**Hand-over after visit: front suspension shock for a trail snowmobile**

The customer builds trail sleds and needs a coil-over shock absorber for the ski suspension: an oil damper inside a coil spring, with a mounting eye at each end. They expect to take 20,000 a year.

**What it fits**
- Eye centres are 372 mm apart at full droop. The suspension geometry fixes this.
- The lower bracket has 26 mm between its cheeks, the upper one 65 mm. Both take M10 or 3/8 inch bolts, tightened to 31 N m.
- The shock stands within 30 degrees of upright.
- Nothing around the body may exceed 90 mm in diameter.

**What it must do**
- Stroke: at least 90 mm.
- Spring rate: 17 to 25 N/mm.
- Damping at 0.5 m/s: 900 to 1,300 N in rebound, 300 to 500 N in compression. Riders don't want a damping adjustment.
- Ride height: the rider sets it on the sled with one hand tool, over at least 20 mm of spring preload. The setting must not shake loose.
- Hard landings put 4 kN along the shock. The end of the stroke must be cushioned, with no metal striking metal.
- Dealers fit softer or stiffer springs. They have a spring press, but they must not have to open the oil side.

**Conditions**
Snow, meltwater and ice on the rod. Cold starts at -40 °C; the body can reach 80 °C on a rough trail.

**Mass and price**
At most 3.3 kg without oil. The customer's price leaves us about 40 euros of factory cost per shock, assembled and tested. They accept replacing a worn-out damper as a unit, so it need not be rebuildable.

Processes and suppliers are open.

## Design

**What the sled asks of the shock**

1. **Three load cases.** A hard landing puts 4 kN through both eyes. Fast rebound pulls on the rod; I allow 2.7 kN at 1 m/s, an estimate to be tested. Bolt tightening squeezes the pivot sleeves with about 31 / (0.2 × 0.010) = 15.5 kN.

**Fitting oil, gas and stroke into 372 mm**

2. **Twin-tube damper, rod end up.** The entering rod displaces 113 mm² × 100 mm = 11.3 cm³, which needs a gas space. A single 35 mm bore would need about 24 mm of length for twice that volume, plus about 12 mm for a floating piston. The base valve takes 16 mm, so the single tube needs 20 mm more. Shared between tube and free rod, that costs 10 mm of stroke and leaves 90 mm, with nothing in hand. Its gas must also outweigh the compression damping: 500 N / 849 mm² = 5.9 bar, and about twice that at full stroke. The 40 euros would then have to pay for a high-pressure seal as well. Two tubes put the reservoir around the cylinder: 255 mm² × 165 mm = 42 cm³. The price is that the shock must stand upright, which the sled allows.

3. **Tubes.** The inner tube is 30 × 27 mm and honed. Rebound adds 2,700 N / 459 mm² = 5.9 MPa to a reservoir pressure of up to 0.6 MPa, so its hoop stress is at most 6.5 × 27 / 3 = 59 MPa. The outer tube is 38 × 1.5 mm. Both are S355.

4. **A rolled rim closes the damper.** A screwed gland would allow rebuilding, which nobody asks for, and adds a thread and a static seal. With 40 euros to spend, the tube's mouth is rolled over the seal's steel insert. The rim also clamps guide, inner tube and base valve. A worn seal therefore scraps the damper.

**Damping without a knob**

5. **Disc valves on sintered bodies.** In rebound, oil bends five 18 × 0.2 mm discs inside the piston's skirt. In compression it bends four 24 × 0.2 mm discs on the piston and seven under the base valve. The base valve must drop more pressure than the piston, or the rod side runs empty. I estimate 1,100 N and 400 N at 0.5 m/s.

6. **Flat seats matter most.** A gap of 0.01 mm under the discs may cost 10 to 14% of the force. The valve seats are therefore sized after sintering, with lands within 0.01 mm of the hub's plane.

7. **Rod and guidance.** The rod is 12 mm C45, induction hardened, ground and chromed against ice and wear. Its M8 stud is tightened to 12 N m, which gives about 12 / (0.2 × 0.008) = 7.5 kN, well above the 2.7 kN pull. A polyurethane rebound stop keeps guide bush and piston band 38 mm apart between centres at full length. The piston's skirt carries the band down around the nut, which gains guiding length without lengthening the damper.

**A spring inside 90 mm and 3.3 kg**

8. **9 mm wire, 64 mm mean diameter, 12 active turns.** Rate = 79,000 × 9⁴ / (8 × 64³ × 12) = 20.6 N/mm. The spring weighs about 1.4 kg.
   - 10 mm wire at the same rate and turns needs a 74 mm mean diameter. That adds 0.6 kg, which takes the shock to about 3.5 kg, and pushes the seat past 90 mm.
   - 8 mm wire needs 55 mm. That leaves 0.9 mm around the adjuster and raises full-stroke stress from 750 to 920 MPa.

**Ride height by hand**

9. **A separate threaded sleeve.** An M40 thread cut on a thicker body tube would weigh about the same. But that thread would have to survive welding and painting, and damage to it would scrap a damper. A separate M45 × 1.5 sleeve is plated on its own and slid on afterwards. A lug on the base cap keeps it from turning.

10. **Two notched rings, jammed together.** They give 24 mm of travel, and one turn changes the preload by 1.5 × 20.6 = 31 N. A hook spanner fits the ten notches.

**Getting the spring off over the eye**

11. **Narrow eye, wide bushes.** An eye filling the 65 mm bracket can't pass the spring's 55 mm bore. The rod eye is 36 mm wide and 25 mm across, 44 mm on the diagonal. Two nylon bushes make up the width to 64 mm and, while dry, pull out by hand.

12. **Slotted retainer.** It slides in sideways over the rod, and the spring then seats it on the collar's 18 mm spigot, which can't leave through the 13 mm slot.

13. **Lower eye.** Two polyurethane half bushes grip a 14 mm sleeve. Its end edges are broken by only 0.1 mm, which leaves 51 mm² and about 300 MPa under the bolt. A 0.5 mm chamfer would leave 20 mm² and 790 MPa. Both sleeves are 42CrMo4.

**The end of the stroke**

14. **Rubber bumper, 18 mm long.** It meets the tube's rim after 100 mm. The rod's tip then has 18.2 mm left before the base valve.

**Making 20,000 a year**

- Tubes, eyes, pivot sleeves: cut from drawn tube, so sizes follow stock.
- Base cap, spring seat, retainer: blanked and drawn, in one thickness with generous bends.
- Eye neck, eye collar, valve rivet: cold headed; saddles are milled so that the eyes bear before welding.
- Piston, base valve, rod guide: pressed and sintered, with ports along the axis. Only close fits and the band's groove are machined.
- Discs and shims: stamped from spring strip and tumbled.
- Threaded sleeve: turned from tube. Notched rings: blanked, bored and threaded. All are zinc plated.
- Piston band: turned from PTFE tube and slit.
- Bushes, bumper, rebound stop: moulded, each parted at an edge or at its widest line.
- Spring: cold coiled, ends ground, peened, preset and powder coated.
- Bought: rod seal with scraper, guide bush, washers, M8 nut.

**Order of assembly**

1. Weld cap, neck, lower eye and outer tube; ream, leak test and paint.
2. Slide on the threaded sleeve, screw on both rings, add the seat. The bumper is too wide for the sleeve to pass later.
3. Rivet the base valve's stack and press the valve into the inner tube.
4. Weld eye and collar to the finished rod; ream and paint them.
5. From the piston end, add bumper, seal, guide and rebound stop, then the piston with its band and discs. Tighten the nut and spread the rod's tip over it.
6. Fill the inner tube, insert the piston and seat the guide.
7. Lower this cartridge into the remaining oil, let in nitrogen at 1.5 bar and roll the rim.
8. Add the spring, press it back and slide in the retainer.
9. Fit bushes and pivot sleeves, set the preload and test the damping.

**Check against the brief**

- Eye centres: met, 372 mm.
- Stroke: met, 100 mm to the bumper for the 90 asked.
- Diameter: met, 80 mm at the spring seat, under 90.
- Brackets and bolts: met; sleeves 26 and 65 mm long, 11 mm bores. A 3/8 inch bolt squeezes the short sleeve hardest, 16.3 kN / 51 mm² = 320 MPa, so the 42CrMo4 must be ordered quenched and tempered (yield 900 MPa).
- Spring rate: met, 20.6 N/mm, within 17 to 25.
- Preload range: met, 24 mm where 20 is the least. Jamming the rings with a single hook spanner, and their hold against shaking: to be tested.
- Damping: to be tested. 14% off the estimates leaves about 950 and 340 N. The first is only 5% above its 900 N limit, too little for an estimate to settle; the disc stacks must be set from measured forces.
- 4 kN: to be tested. The lower bushes see 14 MPa and the collar's neck 35 MPa; the cap's flare and the welds need a load test.
- Cushioned end: to be tested. At most preload the coils have 258 − 100 − 15 − 14 × 9 = 17 mm left, less their powder coat, when the bumper touches, so they would close before its 18 mm is used up. The bumper's squeeze at 4 kN must be worked out, and its rubber made harder if that gap doesn't cover it.
- Spring change: the oil stays sealed, and the 44 mm eye passes the 55 mm bore. Not shown is that the nylon bushes still pull out once water has swollen them; their fit must be worked out for wet PA6, or the material changed to PA12.
- Cold, heat and snow: to be tested. At -40 °C, or at the small end of its tolerance, a nylon bush is held only by its three pips and the bracket's cheeks.
- Lean of 30 degrees: to be tested for gas reaching the base valve.
- Mass: about 2.9 kg estimated against 3.3, to be weighed.
- 40 euros: not costed; piece prices, assembly and testing have to be added up before release. The rolled rim, sintered valve bodies, headed and drawn steel parts and low gas pressure serve it.

design.py (build123d, millimetres) builds the pieces and their assembly, and ends with product, the parts list, where each made piece names the folder of its shop programs. Its other words: bodies: what moves as one, the first standing still; joins: how the copies of a body hold; joints: a tree, each at 0 in the pose drawn; after: joints that move first; holds_by: the pair that keeps a setting, or hand, or load; stops: copies that meet at the end of a range; followers: pushed along until they touch; springs: their two ends; order: each copy with the way it comes from, and how far; show: about six seconds of the product at work; stands: false if it is held, hung or bolted down; mounted: what a wall, door or bench holds; hosted: borne by the machine named in part_of; part_of: the larger machine; seat: steadied by a rider; yearly: how many are made in a year; spec: the ratings, loads, sizes and flows of such a product; lead: screwed in along its way; aside: pushed off its place meanwhile; tolerances: datums, sizes and fits that matter, by piece.

FILE: design.py
"""Snowmobile coil-over shock absorber: a sealed twin-tube damper with threaded spring preload."""
from math import radians, sqrt, tan

from build123d import *


# Eyes. Places along the damper (..._X) count from the centre of the body eye.
CENTRES, STROKE = 372, 100
EYE_D, EYE_BORE, BODY_EYE_W, ROD_EYE_W = 25, 19, 21, 36
BOLT_BORE, SHORT_SLEEVE_D, LONG_SLEEVE_D = 11, 14, 15  # clearance for M10 or 3/8 inch mounting bolts (ISO 273 medium), tightened to 31 N m
BODY_SPAN, ROD_SPAN = 26, 65  # between the cheeks of the sled's brackets
LIP_D, LIP_T, RECESS_D, RECESS_H = 23, 2, 17, 1
NYLON_D, NYLON_L = 22.5, 14
RUBBER_GRIP, BUSH_GRIP, NYLON_GRIP, BUSH_GAP = 0.4, 0.15, 0.18, 0.25
SPIGOT_GRIP, PIPS, PIP_R = 0.08, 3, 3  # the pips take up the scatter of each nylon bush in the eye
NYLON_PLAY, NOSE_D, NOSE_L = 0.15, 16.2, 2.5  # a thin nose on each nylon bush grips the bolt sleeve
EDGE, FINE_EDGE, BREAK, DRAFT = 0.5, 0.3, 0.1, tan(radians(0.55))

# Body
CAP_X, CAP_T, CAP_D, CAP_H, CAP_BEND = 15, 2.5, 39, 15, 3.25
CAP_FLOOR_D, CAP_SLOPE, CAP_RIM_D = 21, 20, 45
DIMPLES, DIMPLE_R, DIMPLE_AT, DIMPLE_Z, DIMPLE_BLEND = 5, 4.4, 15, 4.8, 1.25
NECK_D, NECK_H, NECK_DRAFT = 19.5, 6, 5
TUBE_D, TUBE_WALL, TUBE_END_X = 38, 1.5, 208
WELD_BEVEL, MOUTH_D, MOUTH_L, RIM_T, RIM_BORE = 1, 35.5, 17, 1.3, 29
FLARE_R = CAP_RIM_D / 2 + EDGE - CAP_T * sqrt(2)  # where the inside of the cap's 45 degree flare meets its rim
TUBE_X = CAP_X + CAP_H - (FLARE_R - TUBE_D / 2) - WELD_BEVEL

# Preload adjuster and spring
SLEEVE_X, SLEEVE_L, SLEEVE_BORE, PLAIN_L = CAP_X + CAP_H, 58, 38.4, 22
THREAD_D, THREAD_P, THREAD_FLAT = 45, 1.5, 0.25  # M45 x 1.5
SLEEVE_D, THREAD_ROOT_D, RING_BORE, RING_ROOT_D = 44.9, 43.05, 43.45, 45.05  # 6g and 6H once they are plated
WELD_RELIEF, THREAD_LEAD = 1.2, 1
LUG_W, LUG_H, KEY_W, KEY_H = 8, 2.5, 8.5, 3  # a lug of the cap's rim, in a notch of the sleeve, keeps that from turning under the spanner
RING_X, RING_D, RING_T = 62, 66, 4
NOTCHES, NOTCH_W, NOTCH_H, NOTCH_R = 10, 10, 4, 1.2  # for a hook spanner
DOWN, CAP_TURN, RING_TURN = -90, -52, 21  # angles about the damper's axis
TURN = 360 / THREAD_P  # degrees that move a ring one millimetre
RING_PHASE = (SLEEVE_X + PLAIN_L + THREAD_P / 2 + (RING_TURN - CAP_TURN) / TURN - RING_X) % THREAD_P
SLACKEN, TIGHTEN = 9, 15  # from the thread's run-out until the seat reaches the sleeve's end
SEAT_X, SEAT_D, SEAT_H, SEAT_T, SEAT_BEND, SEAT_BORE = RING_X + 2 * RING_T, 80, 11, 2, 3, 45.5
SPRING_X, SPRING_D, WIRE, COILS, SPRING_L = SEAT_X + SEAT_T, 73, 9, 12, 258  # 21 N/mm
PRELOAD = 20  # free length less fitted length
RETAINER_X, RETAINER_D, RETAINER_T = SPRING_X + SPRING_L, 72, 5
CROWN_D, CROWN_H, CROWN_SLOPE, CROWN_BEND, RETAINER_BORE, SLOT_W = 40, 4, 40, 8, 18.4, 13
COLLAR_D, COLLAR_T, COLLAR_CONE, COLLAR_NECK, COLLAR_BORE, SADDLE_H = 34, 4, 10, 18, 12.2, 3
CROWN_X = RETAINER_X - CROWN_H
COLLAR_L = CENTRES - EYE_D / 2 - CROWN_X
BUMPER_X, BUMPER_D = TUBE_END_X + STROKE, 40
HOLLOW_D, HOLLOW_H = 22, 4  # keeps the bumper off the seal's scraper
ROD_D, ROD_PLAY = 12, 0.06  # 12 f7 once it is chromed

# Inside the damper, which runs with its rod end up: 95 cm3 of low-temperature oil, and nitrogen at 1.5 bar over it between the tubes
BORE, INNER_D, PRESS = 27, 30, 0.04
STUD_D, STUD_P, STUD_THREAD, SHOULDER_D, SEAL_LEAD = 8, 1.25, 9.5, 11.2, 1.5  # M8, tightened to 12 N m; the discs sit on its plain shank
PEEN_D, PEEN_H = 9.5, 1.2  # the stud's tip, spread over the nut
SEAL_T, SEAL_ROOM_D, SEAL_ROOM_H, INSERT_D, INSERT_BORE, INSERT_T = 2.5, 24, 4.5, 33.9, 17, 2.2
GUIDE_D, GUIDE_H, SPIGOT_H, DRAIN_W, DRAIN_H = 35.4, 15, 4, 4, 1
BEARING_D, BEARING_L = 14, 10  # ISO 3547 wrapped bush in an H7 seat
STOP_D, STOP_H = 21, 16.5  # also the spacer that keeps bush and band 38 apart
PISTON_D, PISTON_H, SKIRT_BORE, SKIRT_H = 26.5, 19, 22, 12  # the skirt carries the band down round the nut
GROOVE_D, GROOVE_W, GROOVE_Z = 25, 10.2, 1.5
BAND_D, BAND_W, BAND_SLIT = BORE - 0.06, 10, 1
PORTS, PORT_D, INNER_PORT_R, OUTER_PORT_R, OUTER_PORT_ARC = 4, 2, 6.6, 10, 28
GALLERY_W, GALLERY_H, CHANNEL_W, POCKET_H = 2.4, 0.6, 7.5, 1.5
REBOUND_R, REBOUND_W, BUMP_ARC, FEED_W = 6.8, 2.8, 44, 3.5  # the piston's gallery below, and its pockets and channels on top
BLEED_W, BLEED_H, PISTON_BLEEDS, VALVE_BLEEDS = 3, 0.2, 4, 1  # pass the oil at low speed
VALVE_BORE, DISC_D, REBOUND_D, DISC_T = 8.1, 24, 18, 0.2  # the discs lie on sized seats, whose lands are within 0.01 of their hub's plane
REBOUND_STACK, BUMP_STACK, BASE_STACK = 5, 4, 7  # at 0.5 m/s, about 1100 N in rebound and 400 N in compression
SLIT_W, SLIT_ARC, SLIT_RADII = 0.7, 152, (6, 7.8)  # part the intake disc into hub, spring and valve ring
SHIM_D, SHIM_T, BUMP_SHIMS = 10.2, 0.3, 2  # each stack bends about its edge; the intake ring lifts by its thickness
VALVE_H, VALVE_FLANGE, FOOT_H, FOOT_BORE, FOOT_GAP = 6.5, 3, 3.5, 25, 8
RIVET_HEAD_D, RIVET_HEAD_H, RIVET_SET_D, RIVET_SET_H = 14, 2.4, 11.5, 1.5
WASHER_BORE, WASHER_D, WASHER_T = 8.4, 24, 2  # ISO 7093 M8
BACKING_D, BACKING_T, NUT_AF, NUT_H = 16, 1.6, 13, 6.8  # ISO 7089 and ISO 4032 M8

FOOT_X = CAP_X + CAP_T + ((INNER_D - CAP_FLOOR_D) / 2 + CAP_T / 2 * tan(radians(CAP_SLOPE / 2))) * tan(radians(CAP_SLOPE))
VALVE_X = FOOT_X + FOOT_H
INNER_X = VALVE_X + VALVE_FLANGE
RIVET_X = VALVE_X - BASE_STACK * DISC_T - SHIM_T
RIVET_GRIP = VALVE_X + VALVE_H + DISC_T + SHIM_T + WASHER_T - RIVET_X
SEAL_X = TUBE_END_X - RIM_T - SEAL_T
GUIDE_X = SEAL_X - GUIDE_H
INNER_L = GUIDE_X + SPIGOT_H - INNER_X
SHOULDER_X = GUIDE_X - STOP_H
PISTON_X = SHOULDER_X - WASHER_T - BUMP_SHIMS * SHIM_T - BUMP_STACK * DISC_T - PISTON_H
BACKING_X = PISTON_X + SKIRT_H - REBOUND_STACK * DISC_T - SHIM_T
ROD_X = BACKING_X - BACKING_T - NUT_H - PEEN_H
STUD_L = SHOULDER_X - ROD_X
ROD_L = CENTRES - EYE_D / 2 - ROD_X
HEIGHT = SEAT_D / 2
UP = (Align.CENTER, Align.CENTER, Align.MIN)


def ring(outer, bore, height, edge=0):
    with BuildPart() as part:
        with BuildSketch():
            Circle(outer / 2)
            Circle(bore / 2, mode=Mode.SUBTRACT)
        extrude(amount=height)
        if edge:
            chamfer(part.edges().filter_by(GeomType.CIRCLE), edge)
    return part.part


def pressing(line, radii, thickness):
    """A round pressing of one thickness about its middle line of (radius, height)."""
    with BuildPart() as part:
        with BuildSketch(Plane.XZ):
            with BuildLine():
                FilletPolyline(*line, radius=radii)
            trace(line_width=thickness)
        revolve(axis=Axis.Z)
    return part.part


def saddle(height):
    """The eye's outside, across a piece that it meets at this height."""
    return Pos(0, 0, height + EYE_D / 2) * Rot(0, 90, 0) * Solid.make_cylinder(EYE_D / 2, 2 * EYE_D, Plane.XY.offset(-EYE_D))


def make_body_eye():
    return ring(EYE_D, EYE_BORE, BODY_EYE_W, EDGE)


def make_rod_eye():
    return ring(EYE_D, EYE_BORE, ROD_EYE_W, EDGE)


def make_short_bolt_sleeve():  # its edges are only broken, which leaves the bolt a broad face to clamp
    return ring(SHORT_SLEEVE_D, BOLT_BORE, BODY_SPAN, BREAK)


def make_long_bolt_sleeve():
    return ring(LONG_SLEEVE_D, BOLT_BORE, ROD_SPAN, FINE_EDGE)


def make_body_bush():
    """The lip stands on z = 0, and the spigot reaches to the middle of the eye."""
    bore, spigot, tip = (SHORT_SLEEVE_D - BUSH_GRIP) / 2, (EYE_BORE + BUSH_GRIP) / 2, BUSH_GAP - BODY_EYE_W / 2
    with BuildPart() as bush:
        with BuildSketch(Plane.XZ) as half:
            Polygon((bore, tip + FINE_EDGE), (bore + FINE_EDGE, tip), (spigot - FINE_EDGE, tip), (spigot, tip + FINE_EDGE), (spigot, 0), (LIP_D / 2, 0),
                    (LIP_D / 2, LIP_T), (RECESS_D / 2, LIP_T), (bore + EDGE, LIP_T - RECESS_H), (bore, LIP_T - RECESS_H), align=None)
            fillet(half.vertices().group_by(Axis.Y)[-1].sort_by(Axis.X)[-1], 1)
        revolve(axis=Axis.Z)
    return bush.part


def make_rod_bush():
    """The head stands on z = 0. The spigot pushes into the eye and pulls out by hand; its wall is even, so it bears on all its length."""
    head, spigot, tip = NYLON_D / 2, (EYE_BORE + SPIGOT_GRIP) / 2, BUSH_GAP - ROD_EYE_W / 2
    bore, grip, nose = (LONG_SLEEVE_D + NYLON_PLAY) / 2, (LONG_SLEEVE_D - NYLON_GRIP) / 2, tip + NOSE_L
    with BuildPart() as bush:
        with BuildSketch(Plane.XZ) as half:
            Polygon((grip, tip), (NOSE_D / 2, tip), (spigot + nose * DRAFT, nose), (spigot, 0), (head, 0), (head - NYLON_L * DRAFT, NYLON_L),
                    (bore + (NYLON_L - nose) * DRAFT, NYLON_L), (bore, nose), align=None)
            fillet(half.vertices().group_by(Axis.Y)[-1].sort_by(Axis.X)[-1], 1)
            fillet(half.vertices().sort_by_distance((spigot, 0))[0], FINE_EDGE)
        revolve(axis=Axis.Z)
        with Locations((0, 0, nose + PIP_R)), PolarLocations((EYE_BORE + NYLON_GRIP) / 2 - PIP_R, PIPS, 180 / PIPS):
            Sphere(PIP_R, arc_size1=60, rotation=(0, 90, 0), align=None)
    return bush.part


def make_eye_neck():  # a stub makes up the body of the weld between eye and cap
    with BuildPart() as neck:
        with BuildSketch():
            Circle(NECK_D / 2)
        extrude(amount=NECK_H, taper=NECK_DRAFT)
        add(saddle(CAP_X - EYE_D / 2), mode=Mode.SUBTRACT)
    return neck.part


def cap_form(inset, beyond=2 * LUG_H):
    """All that the outer skin (inset 0) or the inner skin (inset CAP_T) of the base cap encloses, up to "beyond" over its rim."""
    wall, top = CAP_D / 2 - inset, CAP_H + beyond
    floor = CAP_FLOOR_D / 2 + (CAP_T / 2 - inset) * tan(radians(CAP_SLOPE / 2))
    flare = CAP_RIM_D / 2 + EDGE + beyond - inset * sqrt(2)
    line = [(0, inset), (floor, inset), (wall, inset + (wall - floor) * tan(radians(CAP_SLOPE))), (wall, top - flare + wall), (flare, top)]
    with BuildPart() as form:
        with BuildSketch(Plane.XZ):
            with BuildLine():
                FilletPolyline(*line, radius=[CAP_BEND + CAP_T - inset, CAP_BEND + CAP_T - inset, CAP_BEND + inset])
                Polyline(line[-1], (0, top), line[0])
            make_face()
        revolve(axis=Axis.Z)
        with Locations((0, 0, DIMPLE_Z)), PolarLocations(DIMPLE_AT, DIMPLES, 180 / DIMPLES):
            Sphere(DIMPLE_R - inset, rotation=(90, 0, 90))
        fillet(form.faces().filter_by(GeomType.SPHERE).edges(), DIMPLE_BLEND + inset)
    return form.part


def make_base_cap():
    with BuildPart() as cap:
        add(cap_form(0))
        add(cap_form(CAP_T), mode=Mode.SUBTRACT)
        Cylinder(CAP_RIM_D / 2, CAP_H + LUG_H, align=UP, mode=Mode.INTERSECT)
        with BuildSketch(Plane.XY.offset(CAP_H)):  # the rim is faced for the threaded sleeve, but for the lug
            Circle(CAP_RIM_D)
            Rectangle(CAP_RIM_D, LUG_W, align=(Align.MIN, Align.CENTER), mode=Mode.SUBTRACT)
        extrude(amount=LUG_H, mode=Mode.SUBTRACT)
    return cap.part


def make_outer_tube():
    length, r = TUBE_END_X - TUBE_X, TUBE_D / 2
    with BuildPart() as tube:
        with BuildSketch(Plane.XZ) as wall:
            Polygon((r - TUBE_WALL, 0), (r - WELD_BEVEL, 0), (r, WELD_BEVEL), (r, length), (RIM_BORE / 2, length), (RIM_BORE / 2, length - RIM_T),
                    (MOUTH_D / 2, length - RIM_T), (MOUTH_D / 2, length - MOUTH_L), (r - TUBE_WALL, length - MOUTH_L - FINE_EDGE), align=None)
            fillet(wall.vertices().group_by(Axis.Y)[-1].sort_by(Axis.X)[-1], RIM_T + 0.2)  # the rim, rolled shut after filling
        revolve(axis=Axis.Z)
    return tube.part


def make_inner_tube():
    with BuildPart() as tube:
        add(ring(INNER_D, BORE, INNER_L))
        chamfer(tube.edges().filter_by(GeomType.CIRCLE).group_by(SortBy.RADIUS)[0], EDGE)  # leads the band in
    return tube.part


def thread_turn(crest_d, root_d):
    """One turn of the thread's 60 degree groove, outside or inside."""
    root, out = root_d / 2, crest_d / 2 + (crest_d - root_d) / 40
    mouth = THREAD_FLAT / 2 + abs(out - root) * tan(radians(30))
    with BuildPart() as groove:
        with BuildLine():
            Helix(THREAD_P, THREAD_P, THREAD_D / 2)
        with BuildSketch(Plane.XZ):
            Polygon((root, -THREAD_FLAT / 2), (out, -mouth), (out, mouth), (root, THREAD_FLAT / 2), align=None)
        sweep(is_frenet=True)
    return groove.part


def make_threaded_sleeve():
    with BuildPart() as sleeve:
        add(ring(SLEEVE_D, SLEEVE_BORE, SLEEVE_L))
        foot, _, top = sleeve.edges().group_by(Axis.Z)
        chamfer(foot.sort_by(SortBy.RADIUS)[0], WELD_RELIEF)  # clears the tube's weld
        chamfer(top.sort_by(SortBy.RADIUS)[-1], THREAD_LEAD)
        groove = thread_turn(SLEEVE_D, THREAD_ROOT_D)
        with Locations([(0, 0, PLAIN_L + k * THREAD_P) for k in range(int((SLEEVE_L - PLAIN_L) / THREAD_P) + 1)]):
            add(groove, mode=Mode.SUBTRACT)
        Box(SLEEVE_D, KEY_W, KEY_H, align=(Align.MIN, Align.CENTER, Align.MIN), mode=Mode.SUBTRACT)
    return sleeve.part


def ring_outline():
    with BuildSketch() as outline:
        Circle(RING_D / 2)
        with PolarLocations(RING_D / 2, NOTCHES):
            Rectangle(2 * NOTCH_H, NOTCH_W, mode=Mode.SUBTRACT)
        fillet(outline.vertices(), NOTCH_R)
    return outline.sketch


def make_notched_ring():
    with BuildPart() as nut:
        extrude(ring_outline(), amount=RING_T)
        Hole(RING_BORE / 2)
        groove = thread_turn(RING_BORE, RING_ROOT_D)
        with Locations([(0, 0, RING_PHASE + k * THREAD_P) for k in range(-2, int(RING_T / THREAD_P) + 2)]):
            add(groove, mode=Mode.SUBTRACT)
    return nut.part


def seat_form(height=SEAT_H):
    low, wall = SEAT_T / 2, (SEAT_D - SEAT_T) / 2
    return pressing([(0, low), (wall, low), (wall, height)], SEAT_BEND + low, SEAT_T)


def make_spring_seat():
    with BuildPart() as seat:
        add(seat_form())
        Hole(SEAT_BORE / 2)
    return seat.part


def make_spring():  # the room of a coil of chrome-silicon wire with ground ends
    return ring(SPRING_D, SPRING_D - 2 * WIRE, SPRING_L)


def retainer_form(diameter=RETAINER_D):
    low, high = RETAINER_T / 2, RETAINER_T / 2 + CROWN_H
    line = [(0, low), (CROWN_D / 2, low), (CROWN_D / 2 + CROWN_H / tan(radians(CROWN_SLOPE)), high), (diameter / 2, high)]
    return pressing(line, CROWN_BEND, RETAINER_T)


def make_retainer():
    with BuildPart() as retainer:
        add(retainer_form())
        Hole(RETAINER_BORE / 2)
        Box(RETAINER_D, SLOT_W, RETAINER_D, align=(Align.MIN, Align.CENTER, Align.CENTER), mode=Mode.SUBTRACT)
    return retainer.part


def collar_outline():
    neck, rim, bore, shoulder, top = COLLAR_NECK / 2, COLLAR_D / 2, COLLAR_BORE / 2, RETAINER_T + COLLAR_T, COLLAR_L + SADDLE_H
    return [(neck - EDGE, EDGE), (neck, 2 * EDGE), (neck, RETAINER_T), (rim, RETAINER_T), (rim, shoulder), (neck, shoulder + COLLAR_CONE),
            (neck, top), (bore + WELD_RELIEF, top), (bore, top - 2 * SADDLE_H)]


def make_eye_collar():  # its spigot centres the retainer, and the eye lies in its saddle
    with BuildPart() as collar:
        with BuildSketch(Plane.XZ):
            Polygon((COLLAR_BORE / 2, EDGE), *collar_outline(), align=None)
        revolve(axis=Axis.Z)
        add(saddle(COLLAR_L), mode=Mode.SUBTRACT)
    return collar.part


def make_bumper():
    length, r, bore = CROWN_X - BUMPER_X, BUMPER_D / 2, (ROD_D - RUBBER_GRIP) / 2
    with BuildPart() as bumper:
        with BuildSketch(Plane.XZ) as half:
            Polygon((HOLLOW_D / 2, 0), (r - 2, 0), (r, length / 2), (r - 1, length), (bore, length), (bore, HOLLOW_H), align=None)
            fillet(half.vertices().filter_by(lambda v: v.X > HOLLOW_D / 2 + 1), 2)
        revolve(axis=Axis.Z)
    return bumper.part


def rod_shank():
    return [(STUD_D / 2, STUD_L), (SHOULDER_D / 2, STUD_L), ((ROD_D - ROD_PLAY) / 2, STUD_L + SEAL_LEAD)]


def make_piston_rod():  # as it is when its end has been upset onto the eye and its tip spread
    r, top = (ROD_D - ROD_PLAY) / 2, ROD_L + SADDLE_H
    with BuildPart() as rod:
        with BuildSketch(Plane.XZ):
            Polygon((0, 0), (STUD_D / 2, 0), (PEEN_D / 2, PEEN_H / 2), (PEEN_D / 2, PEEN_H), (STUD_D / 2, PEEN_H), *rod_shank(), (r, top), (0, top), align=None)
        revolve(axis=Axis.Z)
        add(saddle(ROD_L), mode=Mode.SUBTRACT)
    return rod.part


def arc_slots(radius, angle, width, count, turn=0):
    with BuildSketch() as slots, PolarLocations(0, count, turn):
        SlotArc(Edge.make_circle(radius, start_angle=-angle / 2, end_angle=angle / 2), width)
    return slots.sketch


def ports():
    with BuildSketch() as holes:
        Circle(VALVE_BORE / 2)
        with PolarLocations(INNER_PORT_R, PORTS, 180 / PORTS):
            Circle(PORT_D / 2)
        add(arc_slots(OUTER_PORT_R, OUTER_PORT_ARC, PORT_D, PORTS))
    return holes.sketch


def gallery(radius, width=GALLERY_W):
    with BuildPart() as groove:
        with BuildSketch(Plane.XZ), Locations((radius, 0)):
            Trapezoid(width, GALLERY_H, 82, align=(Align.CENTER, Align.MIN))
        revolve(axis=Axis.Z)
    return groove.part


def bleeds(count):
    with BuildPart() as notches:
        with BuildSketch(), PolarLocations((INNER_PORT_R + OUTER_PORT_R) / 2, count):
            Rectangle(OUTER_PORT_R - INNER_PORT_R, BLEED_W)
        extrude(amount=BLEED_H, taper=10)
    return notches.part


def piston_compact():
    """In the skirt, the rebound stack shuts the gallery of the inner ports. On top, the compression stack shuts a pocket at each outer port,
    and a channel leads under it to each inner port."""
    top = -Plane.XY.offset(PISTON_H)
    with BuildPart() as piston:
        Cylinder(PISTON_D / 2, PISTON_H, align=UP)
        chamfer(piston.edges().sort_by(Axis.Z)[0], EDGE)
        Cylinder(SKIRT_BORE / 2, SKIRT_H, align=UP, mode=Mode.SUBTRACT)
        extrude(ports(), amount=PISTON_H, mode=Mode.SUBTRACT)
        with Locations((0, 0, SKIRT_H)):
            add(gallery(REBOUND_R, REBOUND_W), mode=Mode.SUBTRACT)
        with BuildSketch(top):
            add(arc_slots(OUTER_PORT_R, BUMP_ARC, GALLERY_W, PORTS))
        extrude(amount=GALLERY_H, taper=8, mode=Mode.SUBTRACT)
        with BuildSketch(top), PolarLocations(INNER_PORT_R, PORTS, 180 / PORTS):
            Rectangle(PISTON_D / 2, FEED_W, align=(Align.MIN, Align.CENTER))
        extrude(amount=POCKET_H, taper=5, mode=Mode.SUBTRACT)
        with Locations(top):
            add([gallery(INNER_PORT_R), bleeds(PISTON_BLEEDS)], mode=Mode.SUBTRACT)
    return piston.part


def make_piston():
    with BuildPart() as piston:
        add(piston_compact())
        with Locations((0, 0, GROOVE_Z)):
            add(ring(BORE, GROOVE_D, GROOVE_W), mode=Mode.SUBTRACT)
    return piston.part


def make_piston_band():
    with BuildPart() as band:
        add(ring(BAND_D, GROOVE_D, BAND_W))
        Box(BAND_D, BAND_SLIT, 2 * BAND_W, align=(Align.MIN, Align.CENTER, Align.CENTER), mode=Mode.SUBTRACT)
    return band.part

def valve_feet():
    with BuildSketch() as feet:
        Circle(INNER_D / 2)
        Circle(FOOT_BORE / 2, mode=Mode.SUBTRACT)
        with PolarLocations(INNER_D / 2, PORTS):
            Rectangle(INNER_D / 2, FOOT_GAP, mode=Mode.SUBTRACT)
    return feet.sketch


def make_base_valve(stock=0):
    """Below, the stack shuts a pocket at each inner port, and a channel leads past it to each outer port.
    On top, the intake disc shuts the gallery of the outer ports, and its slits leave that of the inner ports open."""
    r, foot, middle = INNER_D / 2, FOOT_BORE / 2, (INNER_PORT_R + OUTER_PORT_R) / 2
    drop = (r - foot) * tan(radians(CAP_SLOPE))
    with BuildPart() as valve:
        extrude(valve_feet(), amount=-FOOT_H - drop)
        with Locations((0, 0, -FOOT_H - drop)):  # the feet centre in the cap's cone
            Cone(foot, r + (r - foot) * FOOT_H / drop, drop + FOOT_H, align=UP, mode=Mode.INTERSECT)
        Cylinder(r, VALVE_FLANGE, align=UP)
        Cylinder((BORE + PRESS) / 2 + stock, VALVE_H, align=UP)
        chamfer(valve.edges().sort_by(Axis.Z)[-1], EDGE)
        extrude(ports(), amount=VALVE_H, mode=Mode.SUBTRACT)
        with BuildSketch():
            with PolarLocations(middle, PORTS, 180 / PORTS):
                SlotCenterToCenter(OUTER_PORT_R - INNER_PORT_R, GALLERY_W)
            with PolarLocations(middle, PORTS):
                Rectangle(r, CHANNEL_W, align=(Align.MIN, Align.CENTER))
        extrude(amount=POCKET_H, taper=5, mode=Mode.SUBTRACT)
        with Locations(-Plane.XY.offset(VALVE_H)):
            add([gallery(INNER_PORT_R), gallery(OUTER_PORT_R), bleeds(VALVE_BLEEDS)], mode=Mode.SUBTRACT)
    return valve.part


def rivet_head():
    """A groove takes the place of a fillet under the head, so that the shim lies flat."""
    r, head = STUD_D / 2, RIVET_HEAD_D / 2
    return [(0, -RIVET_HEAD_H), (head - EDGE, -RIVET_HEAD_H), (head, EDGE - RIVET_HEAD_H), (head, 0),
            (r + FINE_EDGE, 0), (r + FINE_EDGE / 2, -FINE_EDGE / 2), (r, 0)]


def make_valve_rivet():  # its plain shank centres the discs
    r, spread, top = STUD_D / 2, RIVET_SET_D / 2, RIVET_GRIP + RIVET_SET_H
    with BuildPart() as rivet:
        with BuildSketch(Plane.XZ):
            Polygon(*rivet_head(), (r, RIVET_GRIP), (spread, RIVET_GRIP), (spread, top - EDGE), (r, top), (0, top), align=None)
        revolve(axis=Axis.Z)
    return rivet.part


def make_valve_disc():
    return ring(DISC_D, VALVE_BORE, DISC_T)


def make_rebound_disc():
    return ring(REBOUND_D, VALVE_BORE, DISC_T)


def intake_slits():
    return arc_slots(SLIT_RADII[0], SLIT_ARC, SLIT_W, 2) + arc_slots(SLIT_RADII[1], SLIT_ARC, SLIT_W, 2, 90)


def make_intake_disc():
    with BuildPart() as disc:
        add(make_valve_disc())
        extrude(intake_slits(), amount=DISC_T, mode=Mode.SUBTRACT)
    return disc.part


def make_clamp_shim():
    return ring(SHIM_D, VALVE_BORE, SHIM_T)


def guide_outline():
    with BuildSketch() as outline:
        Circle(GUIDE_D / 2)
        with Locations((GUIDE_D / 2, 0)):  # the drain's way down to the reservoir
            Rectangle(2 * DRAIN_H, DRAIN_W, mode=Mode.SUBTRACT)
    return outline.sketch


def make_rod_guide(stock=0):
    with BuildPart() as guide:
        add(ring(BORE + PRESS + 2 * stock, BEARING_D - 2 * stock, SPIGOT_H))
        chamfer(guide.edges().group_by(Axis.Z)[0], EDGE)
        with BuildSketch(Plane.XY.offset(SPIGOT_H)):
            add(guide_outline())
        extrude(amount=GUIDE_H - SPIGOT_H)
        with Locations((0, 0, GUIDE_H)):
            CounterBoreHole(BEARING_D / 2 - stock, SEAL_ROOM_D / 2, SEAL_ROOM_H)
        with BuildSketch(-Plane.XY.offset(GUIDE_H)):  # drains the room under the seal
            Rectangle(GUIDE_D, DRAIN_W - 1, align=(Align.MIN, Align.CENTER))
        extrude(amount=DRAIN_H, taper=10, mode=Mode.SUBTRACT)
    return guide.part


def make_rebound_stop():
    with BuildPart() as stop:
        Cone(STOP_D / 2, STOP_D / 2 - STOP_H * DRAFT, STOP_H, align=UP)
        fillet(stop.edges().sort_by(Axis.Z)[-1], 1)
        Hole((ROD_D - RUBBER_GRIP) / 2)
    return stop.part


# Bought parts
def make_seal_insert():
    return Pos(0, 0, SEAL_T - INSERT_T) * ring(INSERT_D, INSERT_BORE, INSERT_T)


def make_rod_seal():
    """The rubber on the steel insert: the rim that seals in the tube, the scraper on top, and below it the oil lip with its garter spring
    and the check lip, which lets oil drain from the guide and keeps gas out of the cylinder."""
    rim, lip, floor = (MOUTH_D + RUBBER_GRIP) / 2, (ROD_D - RUBBER_GRIP) / 2, -SEAL_ROOM_H - BREAK
    section = [(rim - EDGE, 0), (rim, EDGE), (rim, SEAL_T - EDGE), (rim - EDGE, SEAL_T), (8.5, SEAL_T), (6.6, 3.6), (lip, 3.6), (lip, 3.2), (7, 2), (7, 0),
               (lip, -2.8), (6.6, -4), (8.2, -4), (8.2, -1.4), (9, -0.6), (9.6, -0.6), (10.8, floor), (11.4, floor), (10.6, 0)]
    with BuildPart() as seal:
        with BuildSketch(Plane.XZ):
            Polygon(*section, align=None)
            with Locations((8.3, -2.8)):
                Circle(0.6)
        revolve(axis=Axis.Z)
        add(make_seal_insert(), mode=Mode.SUBTRACT)
    return seal.part


def make_guide_bush():
    return ring(BEARING_D, ROD_D, BEARING_L, 0.2)


def make_piston_nut():
    with BuildPart() as nut:
        with BuildSketch():
            RegularPolygon(NUT_AF / 2, 6, major_radius=False)
        extrude(amount=NUT_H)
        Hole(STUD_D / 2)
    return nut.part


def along(x, turn=0):
    return Pos(x, 0, HEIGHT) * Rot(0, 90, 0) * Rot(0, 0, 90 + turn)


def back(x):
    return along(x) * Rot(180, 0, 0)


def across(x, out, side=1):
    return Pos(x, side * out, HEIGHT) * Rot(-90 * side, 0, 0)


if __name__ == "__main__":
    notched_ring, body_bush, rod_bush = make_notched_ring(), make_body_bush(), make_rod_bush()
    disc, rebound_disc, shim = make_valve_disc(), make_rebound_disc(), make_clamp_shim()
    washer, intake_x = ring(WASHER_D, WASHER_BORE, WASHER_T), VALVE_X + VALVE_H
    assembly = Compound(children=[
        along(TUBE_X) * make_outer_tube(),  # Outer tube-1
        along(CAP_X, CAP_TURN) * make_base_cap(),  # Base cap-1
        back(CAP_X) * make_eye_neck(),  # Eye neck-1
        across(0, -BODY_EYE_W / 2) * make_body_eye(),  # Body eye-1
        *[across(0, BODY_EYE_W / 2, side) * body_bush for side in (1, -1)],  # Body bush
        across(0, -BODY_SPAN / 2) * make_short_bolt_sleeve(),  # Short bolt sleeve-1
        along(SLEEVE_X, CAP_TURN) * make_threaded_sleeve(),  # Threaded sleeve-1
        along(RING_X, RING_TURN) * notched_ring,  # Notched ring-1
        along(RING_X + RING_T, RING_TURN + RING_T * TURN) * notched_ring,  # Notched ring-2
        along(SEAT_X) * make_spring_seat(),  # Spring seat-1
        along(SPRING_X, 90) * make_spring(),  # Spring-1
        along(CROWN_X, DOWN) * make_retainer(),  # Retainer-1
        along(CROWN_X) * make_eye_collar(),  # Eye collar-1
        along(BUMPER_X) * make_bumper(),  # Bumper-1
        along(ROD_X) * make_piston_rod(),  # Piston rod-1
        across(CENTRES, -ROD_EYE_W / 2) * make_rod_eye(),  # Rod eye-1
        *[across(CENTRES, ROD_EYE_W / 2, side) * rod_bush for side in (1, -1)],  # Rod bush
        across(CENTRES, -ROD_SPAN / 2) * make_long_bolt_sleeve(),  # Long bolt sleeve-1
        along(INNER_X) * make_inner_tube(),  # Inner tube-1
        along(GUIDE_X, 90) * make_rod_guide(),  # Rod guide-1
        back(SEAL_X - SEAL_ROOM_H) * make_guide_bush(),  # Guide bush-1
        along(SEAL_X) * make_rod_seal(),  # Rod seal-1
        along(SEAL_X) * make_seal_insert(),  # Seal insert-1
        along(SHOULDER_X) * make_rebound_stop(),  # Rebound stop-1
        back(SHOULDER_X) * washer,  # Stop washer-1
        *[along(PISTON_X + PISTON_H + BUMP_STACK * DISC_T + k * SHIM_T) * shim for k in range(BUMP_SHIMS)],  # Clamp shim
        *[along(PISTON_X + PISTON_H + k * DISC_T) * disc for k in range(BUMP_STACK)],  # Valve disc
        along(PISTON_X) * make_piston(),  # Piston-1
        along(PISTON_X + GROOVE_Z + (GROOVE_W - BAND_W) / 2) * make_piston_band(),  # Piston band-1
        *[back(PISTON_X + SKIRT_H - k * DISC_T) * rebound_disc for k in range(REBOUND_STACK)],  # Rebound disc
        along(BACKING_X) * shim,  # Clamp shim-3
        back(BACKING_X) * ring(BACKING_D, WASHER_BORE, BACKING_T),  # Backing washer-1
        back(BACKING_X - BACKING_T) * make_piston_nut(),  # Piston nut-1
        along(RIVET_X) * make_valve_rivet(),  # Valve rivet-1
        along(RIVET_X) * shim,  # Clamp shim-4
        *[along(RIVET_X + SHIM_T + k * DISC_T) * disc for k in range(BASE_STACK)],  # Valve disc
        along(VALVE_X) * make_base_valve(),  # Base valve-1
        along(intake_x) * make_intake_disc(),  # Intake disc-1
        along(intake_x + DISC_T) * shim,  # Clamp shim-5
        along(intake_x + DISC_T + SHIM_T) * washer,  # Stop washer-2
    ])


def made(folder, material, finish, **more):
    return {"folder": folder, "material": material, "finish": finish, **more}


def put(way, travel, *copies):
    return [{"put": [copy], "from": way, "travel": travel} for copy in copies]


def axis(x):
    return [x, 0, HEIGHT]


BLACK, YELLOW = "#1c1b1c paint", "brass"
SEAL = "twin-tube damper seal 12 x 35.5 x 8, NBR for -40 C on a steel insert, with garter spring, scraper and check lip, 10 bar"
OUT, IN, NEAR, FAR = [1, 0, 0], [-1, 0, 0], [0, -1, 0], [0, 1, 0]
DISCS = [f"Valve disc-{k + 1}" for k in range(BUMP_STACK + BASE_STACK)]
OVER_PISTON = [*DISCS[:BUMP_STACK], "Clamp shim-1", "Clamp shim-2", "Stop washer-1"]
UNDER_PISTON = [*(f"Rebound disc-{k + 1}" for k in range(REBOUND_STACK)), "Clamp shim-3", "Backing washer-1"]
product = {
    "name": "Snowmobile coil-over shock absorber",
    "yearly": 20000,
    "part_of": "snowmobile suspension",
    "stands": False,
    "mounted": ["Short bolt sleeve-1", "Long bolt sleeve-1"],
    "pieces": {
        "Outer tube": made("outer_tube", "structural steel S355", BLACK, set=True),
        "Base cap": made("base_cap", "steel DC01", BLACK),
        "Eye neck": made("eye_neck", "cold-heading steel C10C", BLACK),
        "Body eye": made("body_eye", "structural steel S355", BLACK),
        "Body bush": made("body_bush", "TPU", "#6e6856 plastic"),  # Shore 55 D, greased; two halves
        "Short bolt sleeve": made("short_bolt_sleeve", "alloy steel 42CrMo4", "zinc steel"),
        "Threaded sleeve": made("threaded_sleeve", "structural steel S355", YELLOW),
        "Notched ring": made("notched_ring", "structural steel S355", YELLOW),
        "Spring seat": made("spring_seat", "steel DC01", YELLOW),
        "Spring": made("spring", "spring steel", BLACK),
        "Retainer": made("retainer", "structural steel S355", BLACK),
        "Eye collar": made("eye_collar", "cold-heading steel C10C", BLACK),
        "Bumper": made("bumper", "rubber NR", "black rubber"),
        "Piston rod": made("piston_rod", "steel C45", "chrome", set=True,
                           threads=[{"male": True, "d": STUD_D, "pitch": STUD_P, "from": [0, 0, PEEN_H], "to": [0, 0, STUD_THREAD]}]),
        "Rod eye": made("rod_eye", "structural steel S355", BLACK),
        "Rod bush": made("rod_bush", "PA6", "#dccfa8 plastic"),
        "Long bolt sleeve": made("long_bolt_sleeve", "alloy steel 42CrMo4", "zinc steel"),
        "Inner tube": made("inner_tube", "structural steel S355", "steel"),
        "Rod guide": made("rod_guide", "sintered steel", "steel"),
        "Rebound stop": made("rebound_stop", "TPU", "black plastic"),  # Shore 95 A, an oil-proof polyester grade
        "Piston": made("piston", "sintered steel", "blackened steel"),
        "Piston band": made("piston_band", "PTFE", "#5a4632 plastic", flexible=True),  # bronze-filled
        "Base valve": made("base_valve", "sintered steel", "blackened steel"),
        "Valve rivet": made("valve_rivet", "cold-heading steel C10C", "steel", set=True),
        "Rebound disc": made("rebound_disc", "spring steel", "steel", flexible=True),
        "Valve disc": made("valve_disc", "spring steel", "steel", flexible=True),
        "Intake disc": made("intake_disc", "spring steel", "steel", flexible=True),
        "Clamp shim": made("clamp_shim", "spring steel", "steel"),
        "Guide bush": {"bought": "wrapped composite bush 12 x 14 x 10", "material": "mild steel strip with sintered bronze and PTFE lining",
                       "finish": "tin-plated steel", "grams": 3},
        "Rod seal": {"bought": SEAL, "material": "rubber NBR", "finish": "black rubber", "grams": 2},
        "Seal insert": {"bought": SEAL, "material": "steel", "finish": "blackened steel", "grams": 12},
        "Stop washer": {"bought": "large or penny washer ISO7093 M8, 24 x 2, 300 HV, zinc steel", "material": "steel", "finish": "zinc steel", "grams": 6},
        "Backing washer": {"bought": "ISO7089 M8"},
        "Piston nut": {"bought": "ISO4032 M8"},
    },
    "bodies": {
        "frame": ["Outer tube-1"],
        # The spring holds the retainer on the collar. The bumper grips the rod, and a hand can push it along
        "rod": ["Piston rod-1", "Rod eye-1", "Eye collar-1", "Rod bush-1", "Rod bush-2", "Retainer-1", "Bumper-1",
                "Rebound stop-1", *OVER_PISTON, "Piston-1", "Piston band-1", *UNDER_PISTON, "Piston nut-1"],
        "adjuster": ["Notched ring-2"],
        "seat": ["Spring seat-1", "Spring-1"],  # only the spring's near end stays with the seat; the other goes with the retainer
        "lock ring": ["Notched ring-1"],
        "body sleeve": ["Short bolt sleeve-1"],
        "rod sleeve": ["Long bolt sleeve-1"],
    },
    "joins": [
        ["Base cap-1", "Outer tube-1", "weld"],  # resistance weld, all round and oil-tight
        ["Eye neck-1", "Base cap-1", "weld"], ["Body eye-1", "Eye neck-1", "weld"],  # arc welds, all round
        ["Rod eye-1", "Piston rod-1", "weld"],  # resistance butt weld, upset until the rod's whole end bears
        ["Eye collar-1", "Rod eye-1", "weld"],  # arc weld all round the saddle, which shuts water out of the collar
        ["Outer tube-1", "Rod seal-1", "crimp"],  # the rim is rolled onto the seal's steel insert, and clamps guide, inner tube and base valve
        ["Base valve-1", "Inner tube-1", "press"], ["Rod guide-1", "Inner tube-1", "press"], ["Guide bush-1", "Rod guide-1", "press"],
        ["Valve rivet-1", "Stop washer-2", "stake"],  # orbital riveted while a press holds the stack down with 4 kN
        ["Piston rod-1", "Piston nut-1", "stake"],
        ["Rebound stop-1", "Piston rod-1", "press"],
        ["Piston band-1", "Piston-1", "snap"],
        *[[f"{end} bush-{k}", f"{end} eye-1", "press"] for end in ("Body", "Rod") for k in (1, 2)],
    ],
    "joints": [
        {"name": "stroke", "type": "turn-slide", "on": "frame", "moves": "rod", "at": axis(GUIDE_X), "axis": IN, "range": [0, STROKE]},
        # The rings' range in use: no stop ends it toward the rod, where they screw off once the spring is out
        {"name": "lock", "type": "screw", "on": "frame", "moves": "lock ring", "at": axis(RING_X), "axis": OUT, "pitch": THREAD_P,
         "range": [-SLACKEN * TURN, TIGHTEN * TURN], "after": {"preload": TIGHTEN * TURN, "seat": TIGHTEN}},
        {"name": "preload", "type": "screw", "on": "frame", "moves": "adjuster", "at": axis(SEAT_X), "axis": OUT, "pitch": THREAD_P,
         "range": [-SLACKEN * TURN, TIGHTEN * TURN], "after": {"lock": -SLACKEN * TURN}, "holds_by": ["Notched ring-1", "Notched ring-2"]},
        {"name": "seat", "type": "slide", "on": "frame", "moves": "seat", "at": axis(SEAT_X), "axis": OUT, "range": [-SLACKEN, TIGHTEN]},  # it can turn too
        # The eyes turn on their sleeves. The bolts, and the cheeks that keep sleeves and eyes together, are the sled's
        {"name": "body pivot", "type": "hinge", "on": "frame", "moves": "body sleeve", "at": axis(0), "axis": FAR, "hosted": True},
        {"name": "rod pivot", "type": "hinge", "on": "rod", "moves": "rod sleeve", "at": axis(CENTRES), "axis": FAR, "hosted": True},
    ],
    "followers": [{"joint": "seat", "between": ["Spring seat-1", "Notched ring-2"], "toward": -1}],
    "stops": [
        {"joint": "stroke.slide", "at": 0, "between": ["Rebound stop-1", "Rod guide-1"]},
        {"joint": "stroke.slide", "at": STROKE, "between": ["Bumper-1", "Outer tube-1"]},  # the bumper then gives; the rod has more room than the bumper is thick
    ],
    "springs": [{"copy": "Spring-1", "from": ["seat", axis(SPRING_X)], "to": ["rod", axis(RETAINER_X)]}],
    "order": [
        {"put": ["Base cap-1"]},
        *put(IN, 30, "Eye neck-1", "Body eye-1"),
        *put(OUT, 30, "Outer tube-1"),
        *put(OUT, 200, "Threaded sleeve-1"),  # after painting, and before the rod, whose eye and bumper it can't pass
        *[{"put": [f"Notched ring-{k}"], "path": [[30, 0, 0], [130, 0, 0]], "lead": THREAD_P, "at": axis(RING_X)} for k in (1, 2)],
        *put(OUT, 160, "Spring seat-1"),
        {"group": "cylinder", "steps": [
            {"put": ["Clamp shim-4"]},  # the stack is laid up on a pilot pin, which the rivet pushes out
            *put(OUT, 25, *DISCS[BUMP_STACK:], "Base valve-1", "Intake disc-1", "Clamp shim-5", "Stop washer-2"),
            *put(IN, 25, "Valve rivet-1"), *put(OUT, 25, "Inner tube-1")]},
        {"group": "guide", "steps": [{"put": ["Rod guide-1"]}, *put(IN, 15, "Guide bush-1")]},
        {"group": "rod", "steps": [
            {"put": ["Piston rod-1"]},
            *put(OUT, 20, "Rod eye-1"),
            *put(IN, ROD_L + 10, "Eye collar-1", "Bumper-1"),
            {"put": ["Rod seal-1", "Seal insert-1"], "from": IN, "travel": 70},
            *put(IN, 70, "@guide", "Rebound stop-1")]},
        {"group": "cartridge", "steps": [
            {"put": ["Piston-1"]},  # its stacks lie on a pilot pin too
            *put(IN, 15, "Piston band-1", *UNDER_PISTON), *put(OUT, 15, *OVER_PISTON),
            *put(OUT, 30, "@rod"),
            *put(IN, 60, "Piston nut-1", "@cylinder")]},  # full of oil; the band goes in where it can be seen
        *put(OUT, 200, "@cartridge"),  # into the rest of the oil; then the gas goes in and the rim is rolled shut
        *put(OUT, 320, "Spring-1"),
        # A press holds the spring back while the retainer slides in from the side
        {"put": ["Retainer-1"], "path": [[-RETAINER_T - CROWN_H, 0, 0], [0, 0, 60]], "aside": {"Bumper-1": [-20, 0, 0]}},
        *put(FAR, 25, "Body bush-1", "Rod bush-1"),  # the rod bushes come out again for a change of spring
        *put(NEAR, 25, "Body bush-2", "Rod bush-2"),
        *put(NEAR, 70, "Short bolt sleeve-1", "Long bolt sleeve-1"),
    ],
    "tolerances": {
        "Piston rod": {"general": "ISO 2768-mK", "features": [{"at": [(ROD_D - ROD_PLAY) / 2, 0, ROD_L / 2], "size": "h6", "ra": 0.2}]},
        "Inner tube": {"features": [{"at": [BORE / 2, 0, INNER_L / 2], "size": "JS6", "ra": 0.4}]},
        "Rod guide": {"features": [{"at": [(BORE + PRESS) / 2, 0, SPIGOT_H / 2], "size": "js6"}, {"at": [BEARING_D / 2, 0, SPIGOT_H], "size": "H7"}]},
        "Piston": {"features": [{"at": [GROOVE_D / 2, 0, GROOVE_Z + GROOVE_W / 2], "size": "h8"}, {"at": [VALVE_BORE / 2, 0, (SKIRT_H + PISTON_H) / 2], "size": "H9"}]},
        "Base valve": {"features": [{"at": [(BORE + PRESS) / 2, 0, (VALVE_FLANGE + VALVE_H) / 2], "size": "js6"}, {"at": [VALVE_BORE / 2, 0, VALVE_H / 2], "size": "H9"}]},
    },
    "spec": {
        "size": [CENTRES + EYE_D, SEAT_D, SEAT_D], "use": "vehicle, outdoor, wet", "celsius": [-40, 80],
        "loads": [{"on": "Long bolt sleeve-1", "newtons": 4000, "way": IN}, {"in": "Outer tube-1", "bar": 6}, {"in": "Inner tube-1", "bar": 65}],
    },
    "show": [
        {"move": {"stroke.slide": 90}, "seconds": 0.8}, {"move": {"stroke.slide": 0}, "seconds": 1.2},
        {"move": {"preload": 1080}, "seconds": 1.3}, {"move": {"lock": 1080}, "seconds": 1},
        {"move": {"stroke.slide": 60}, "seconds": 0.7}, {"move": {"stroke.slide": 0}, "seconds": 1},
    ],
}
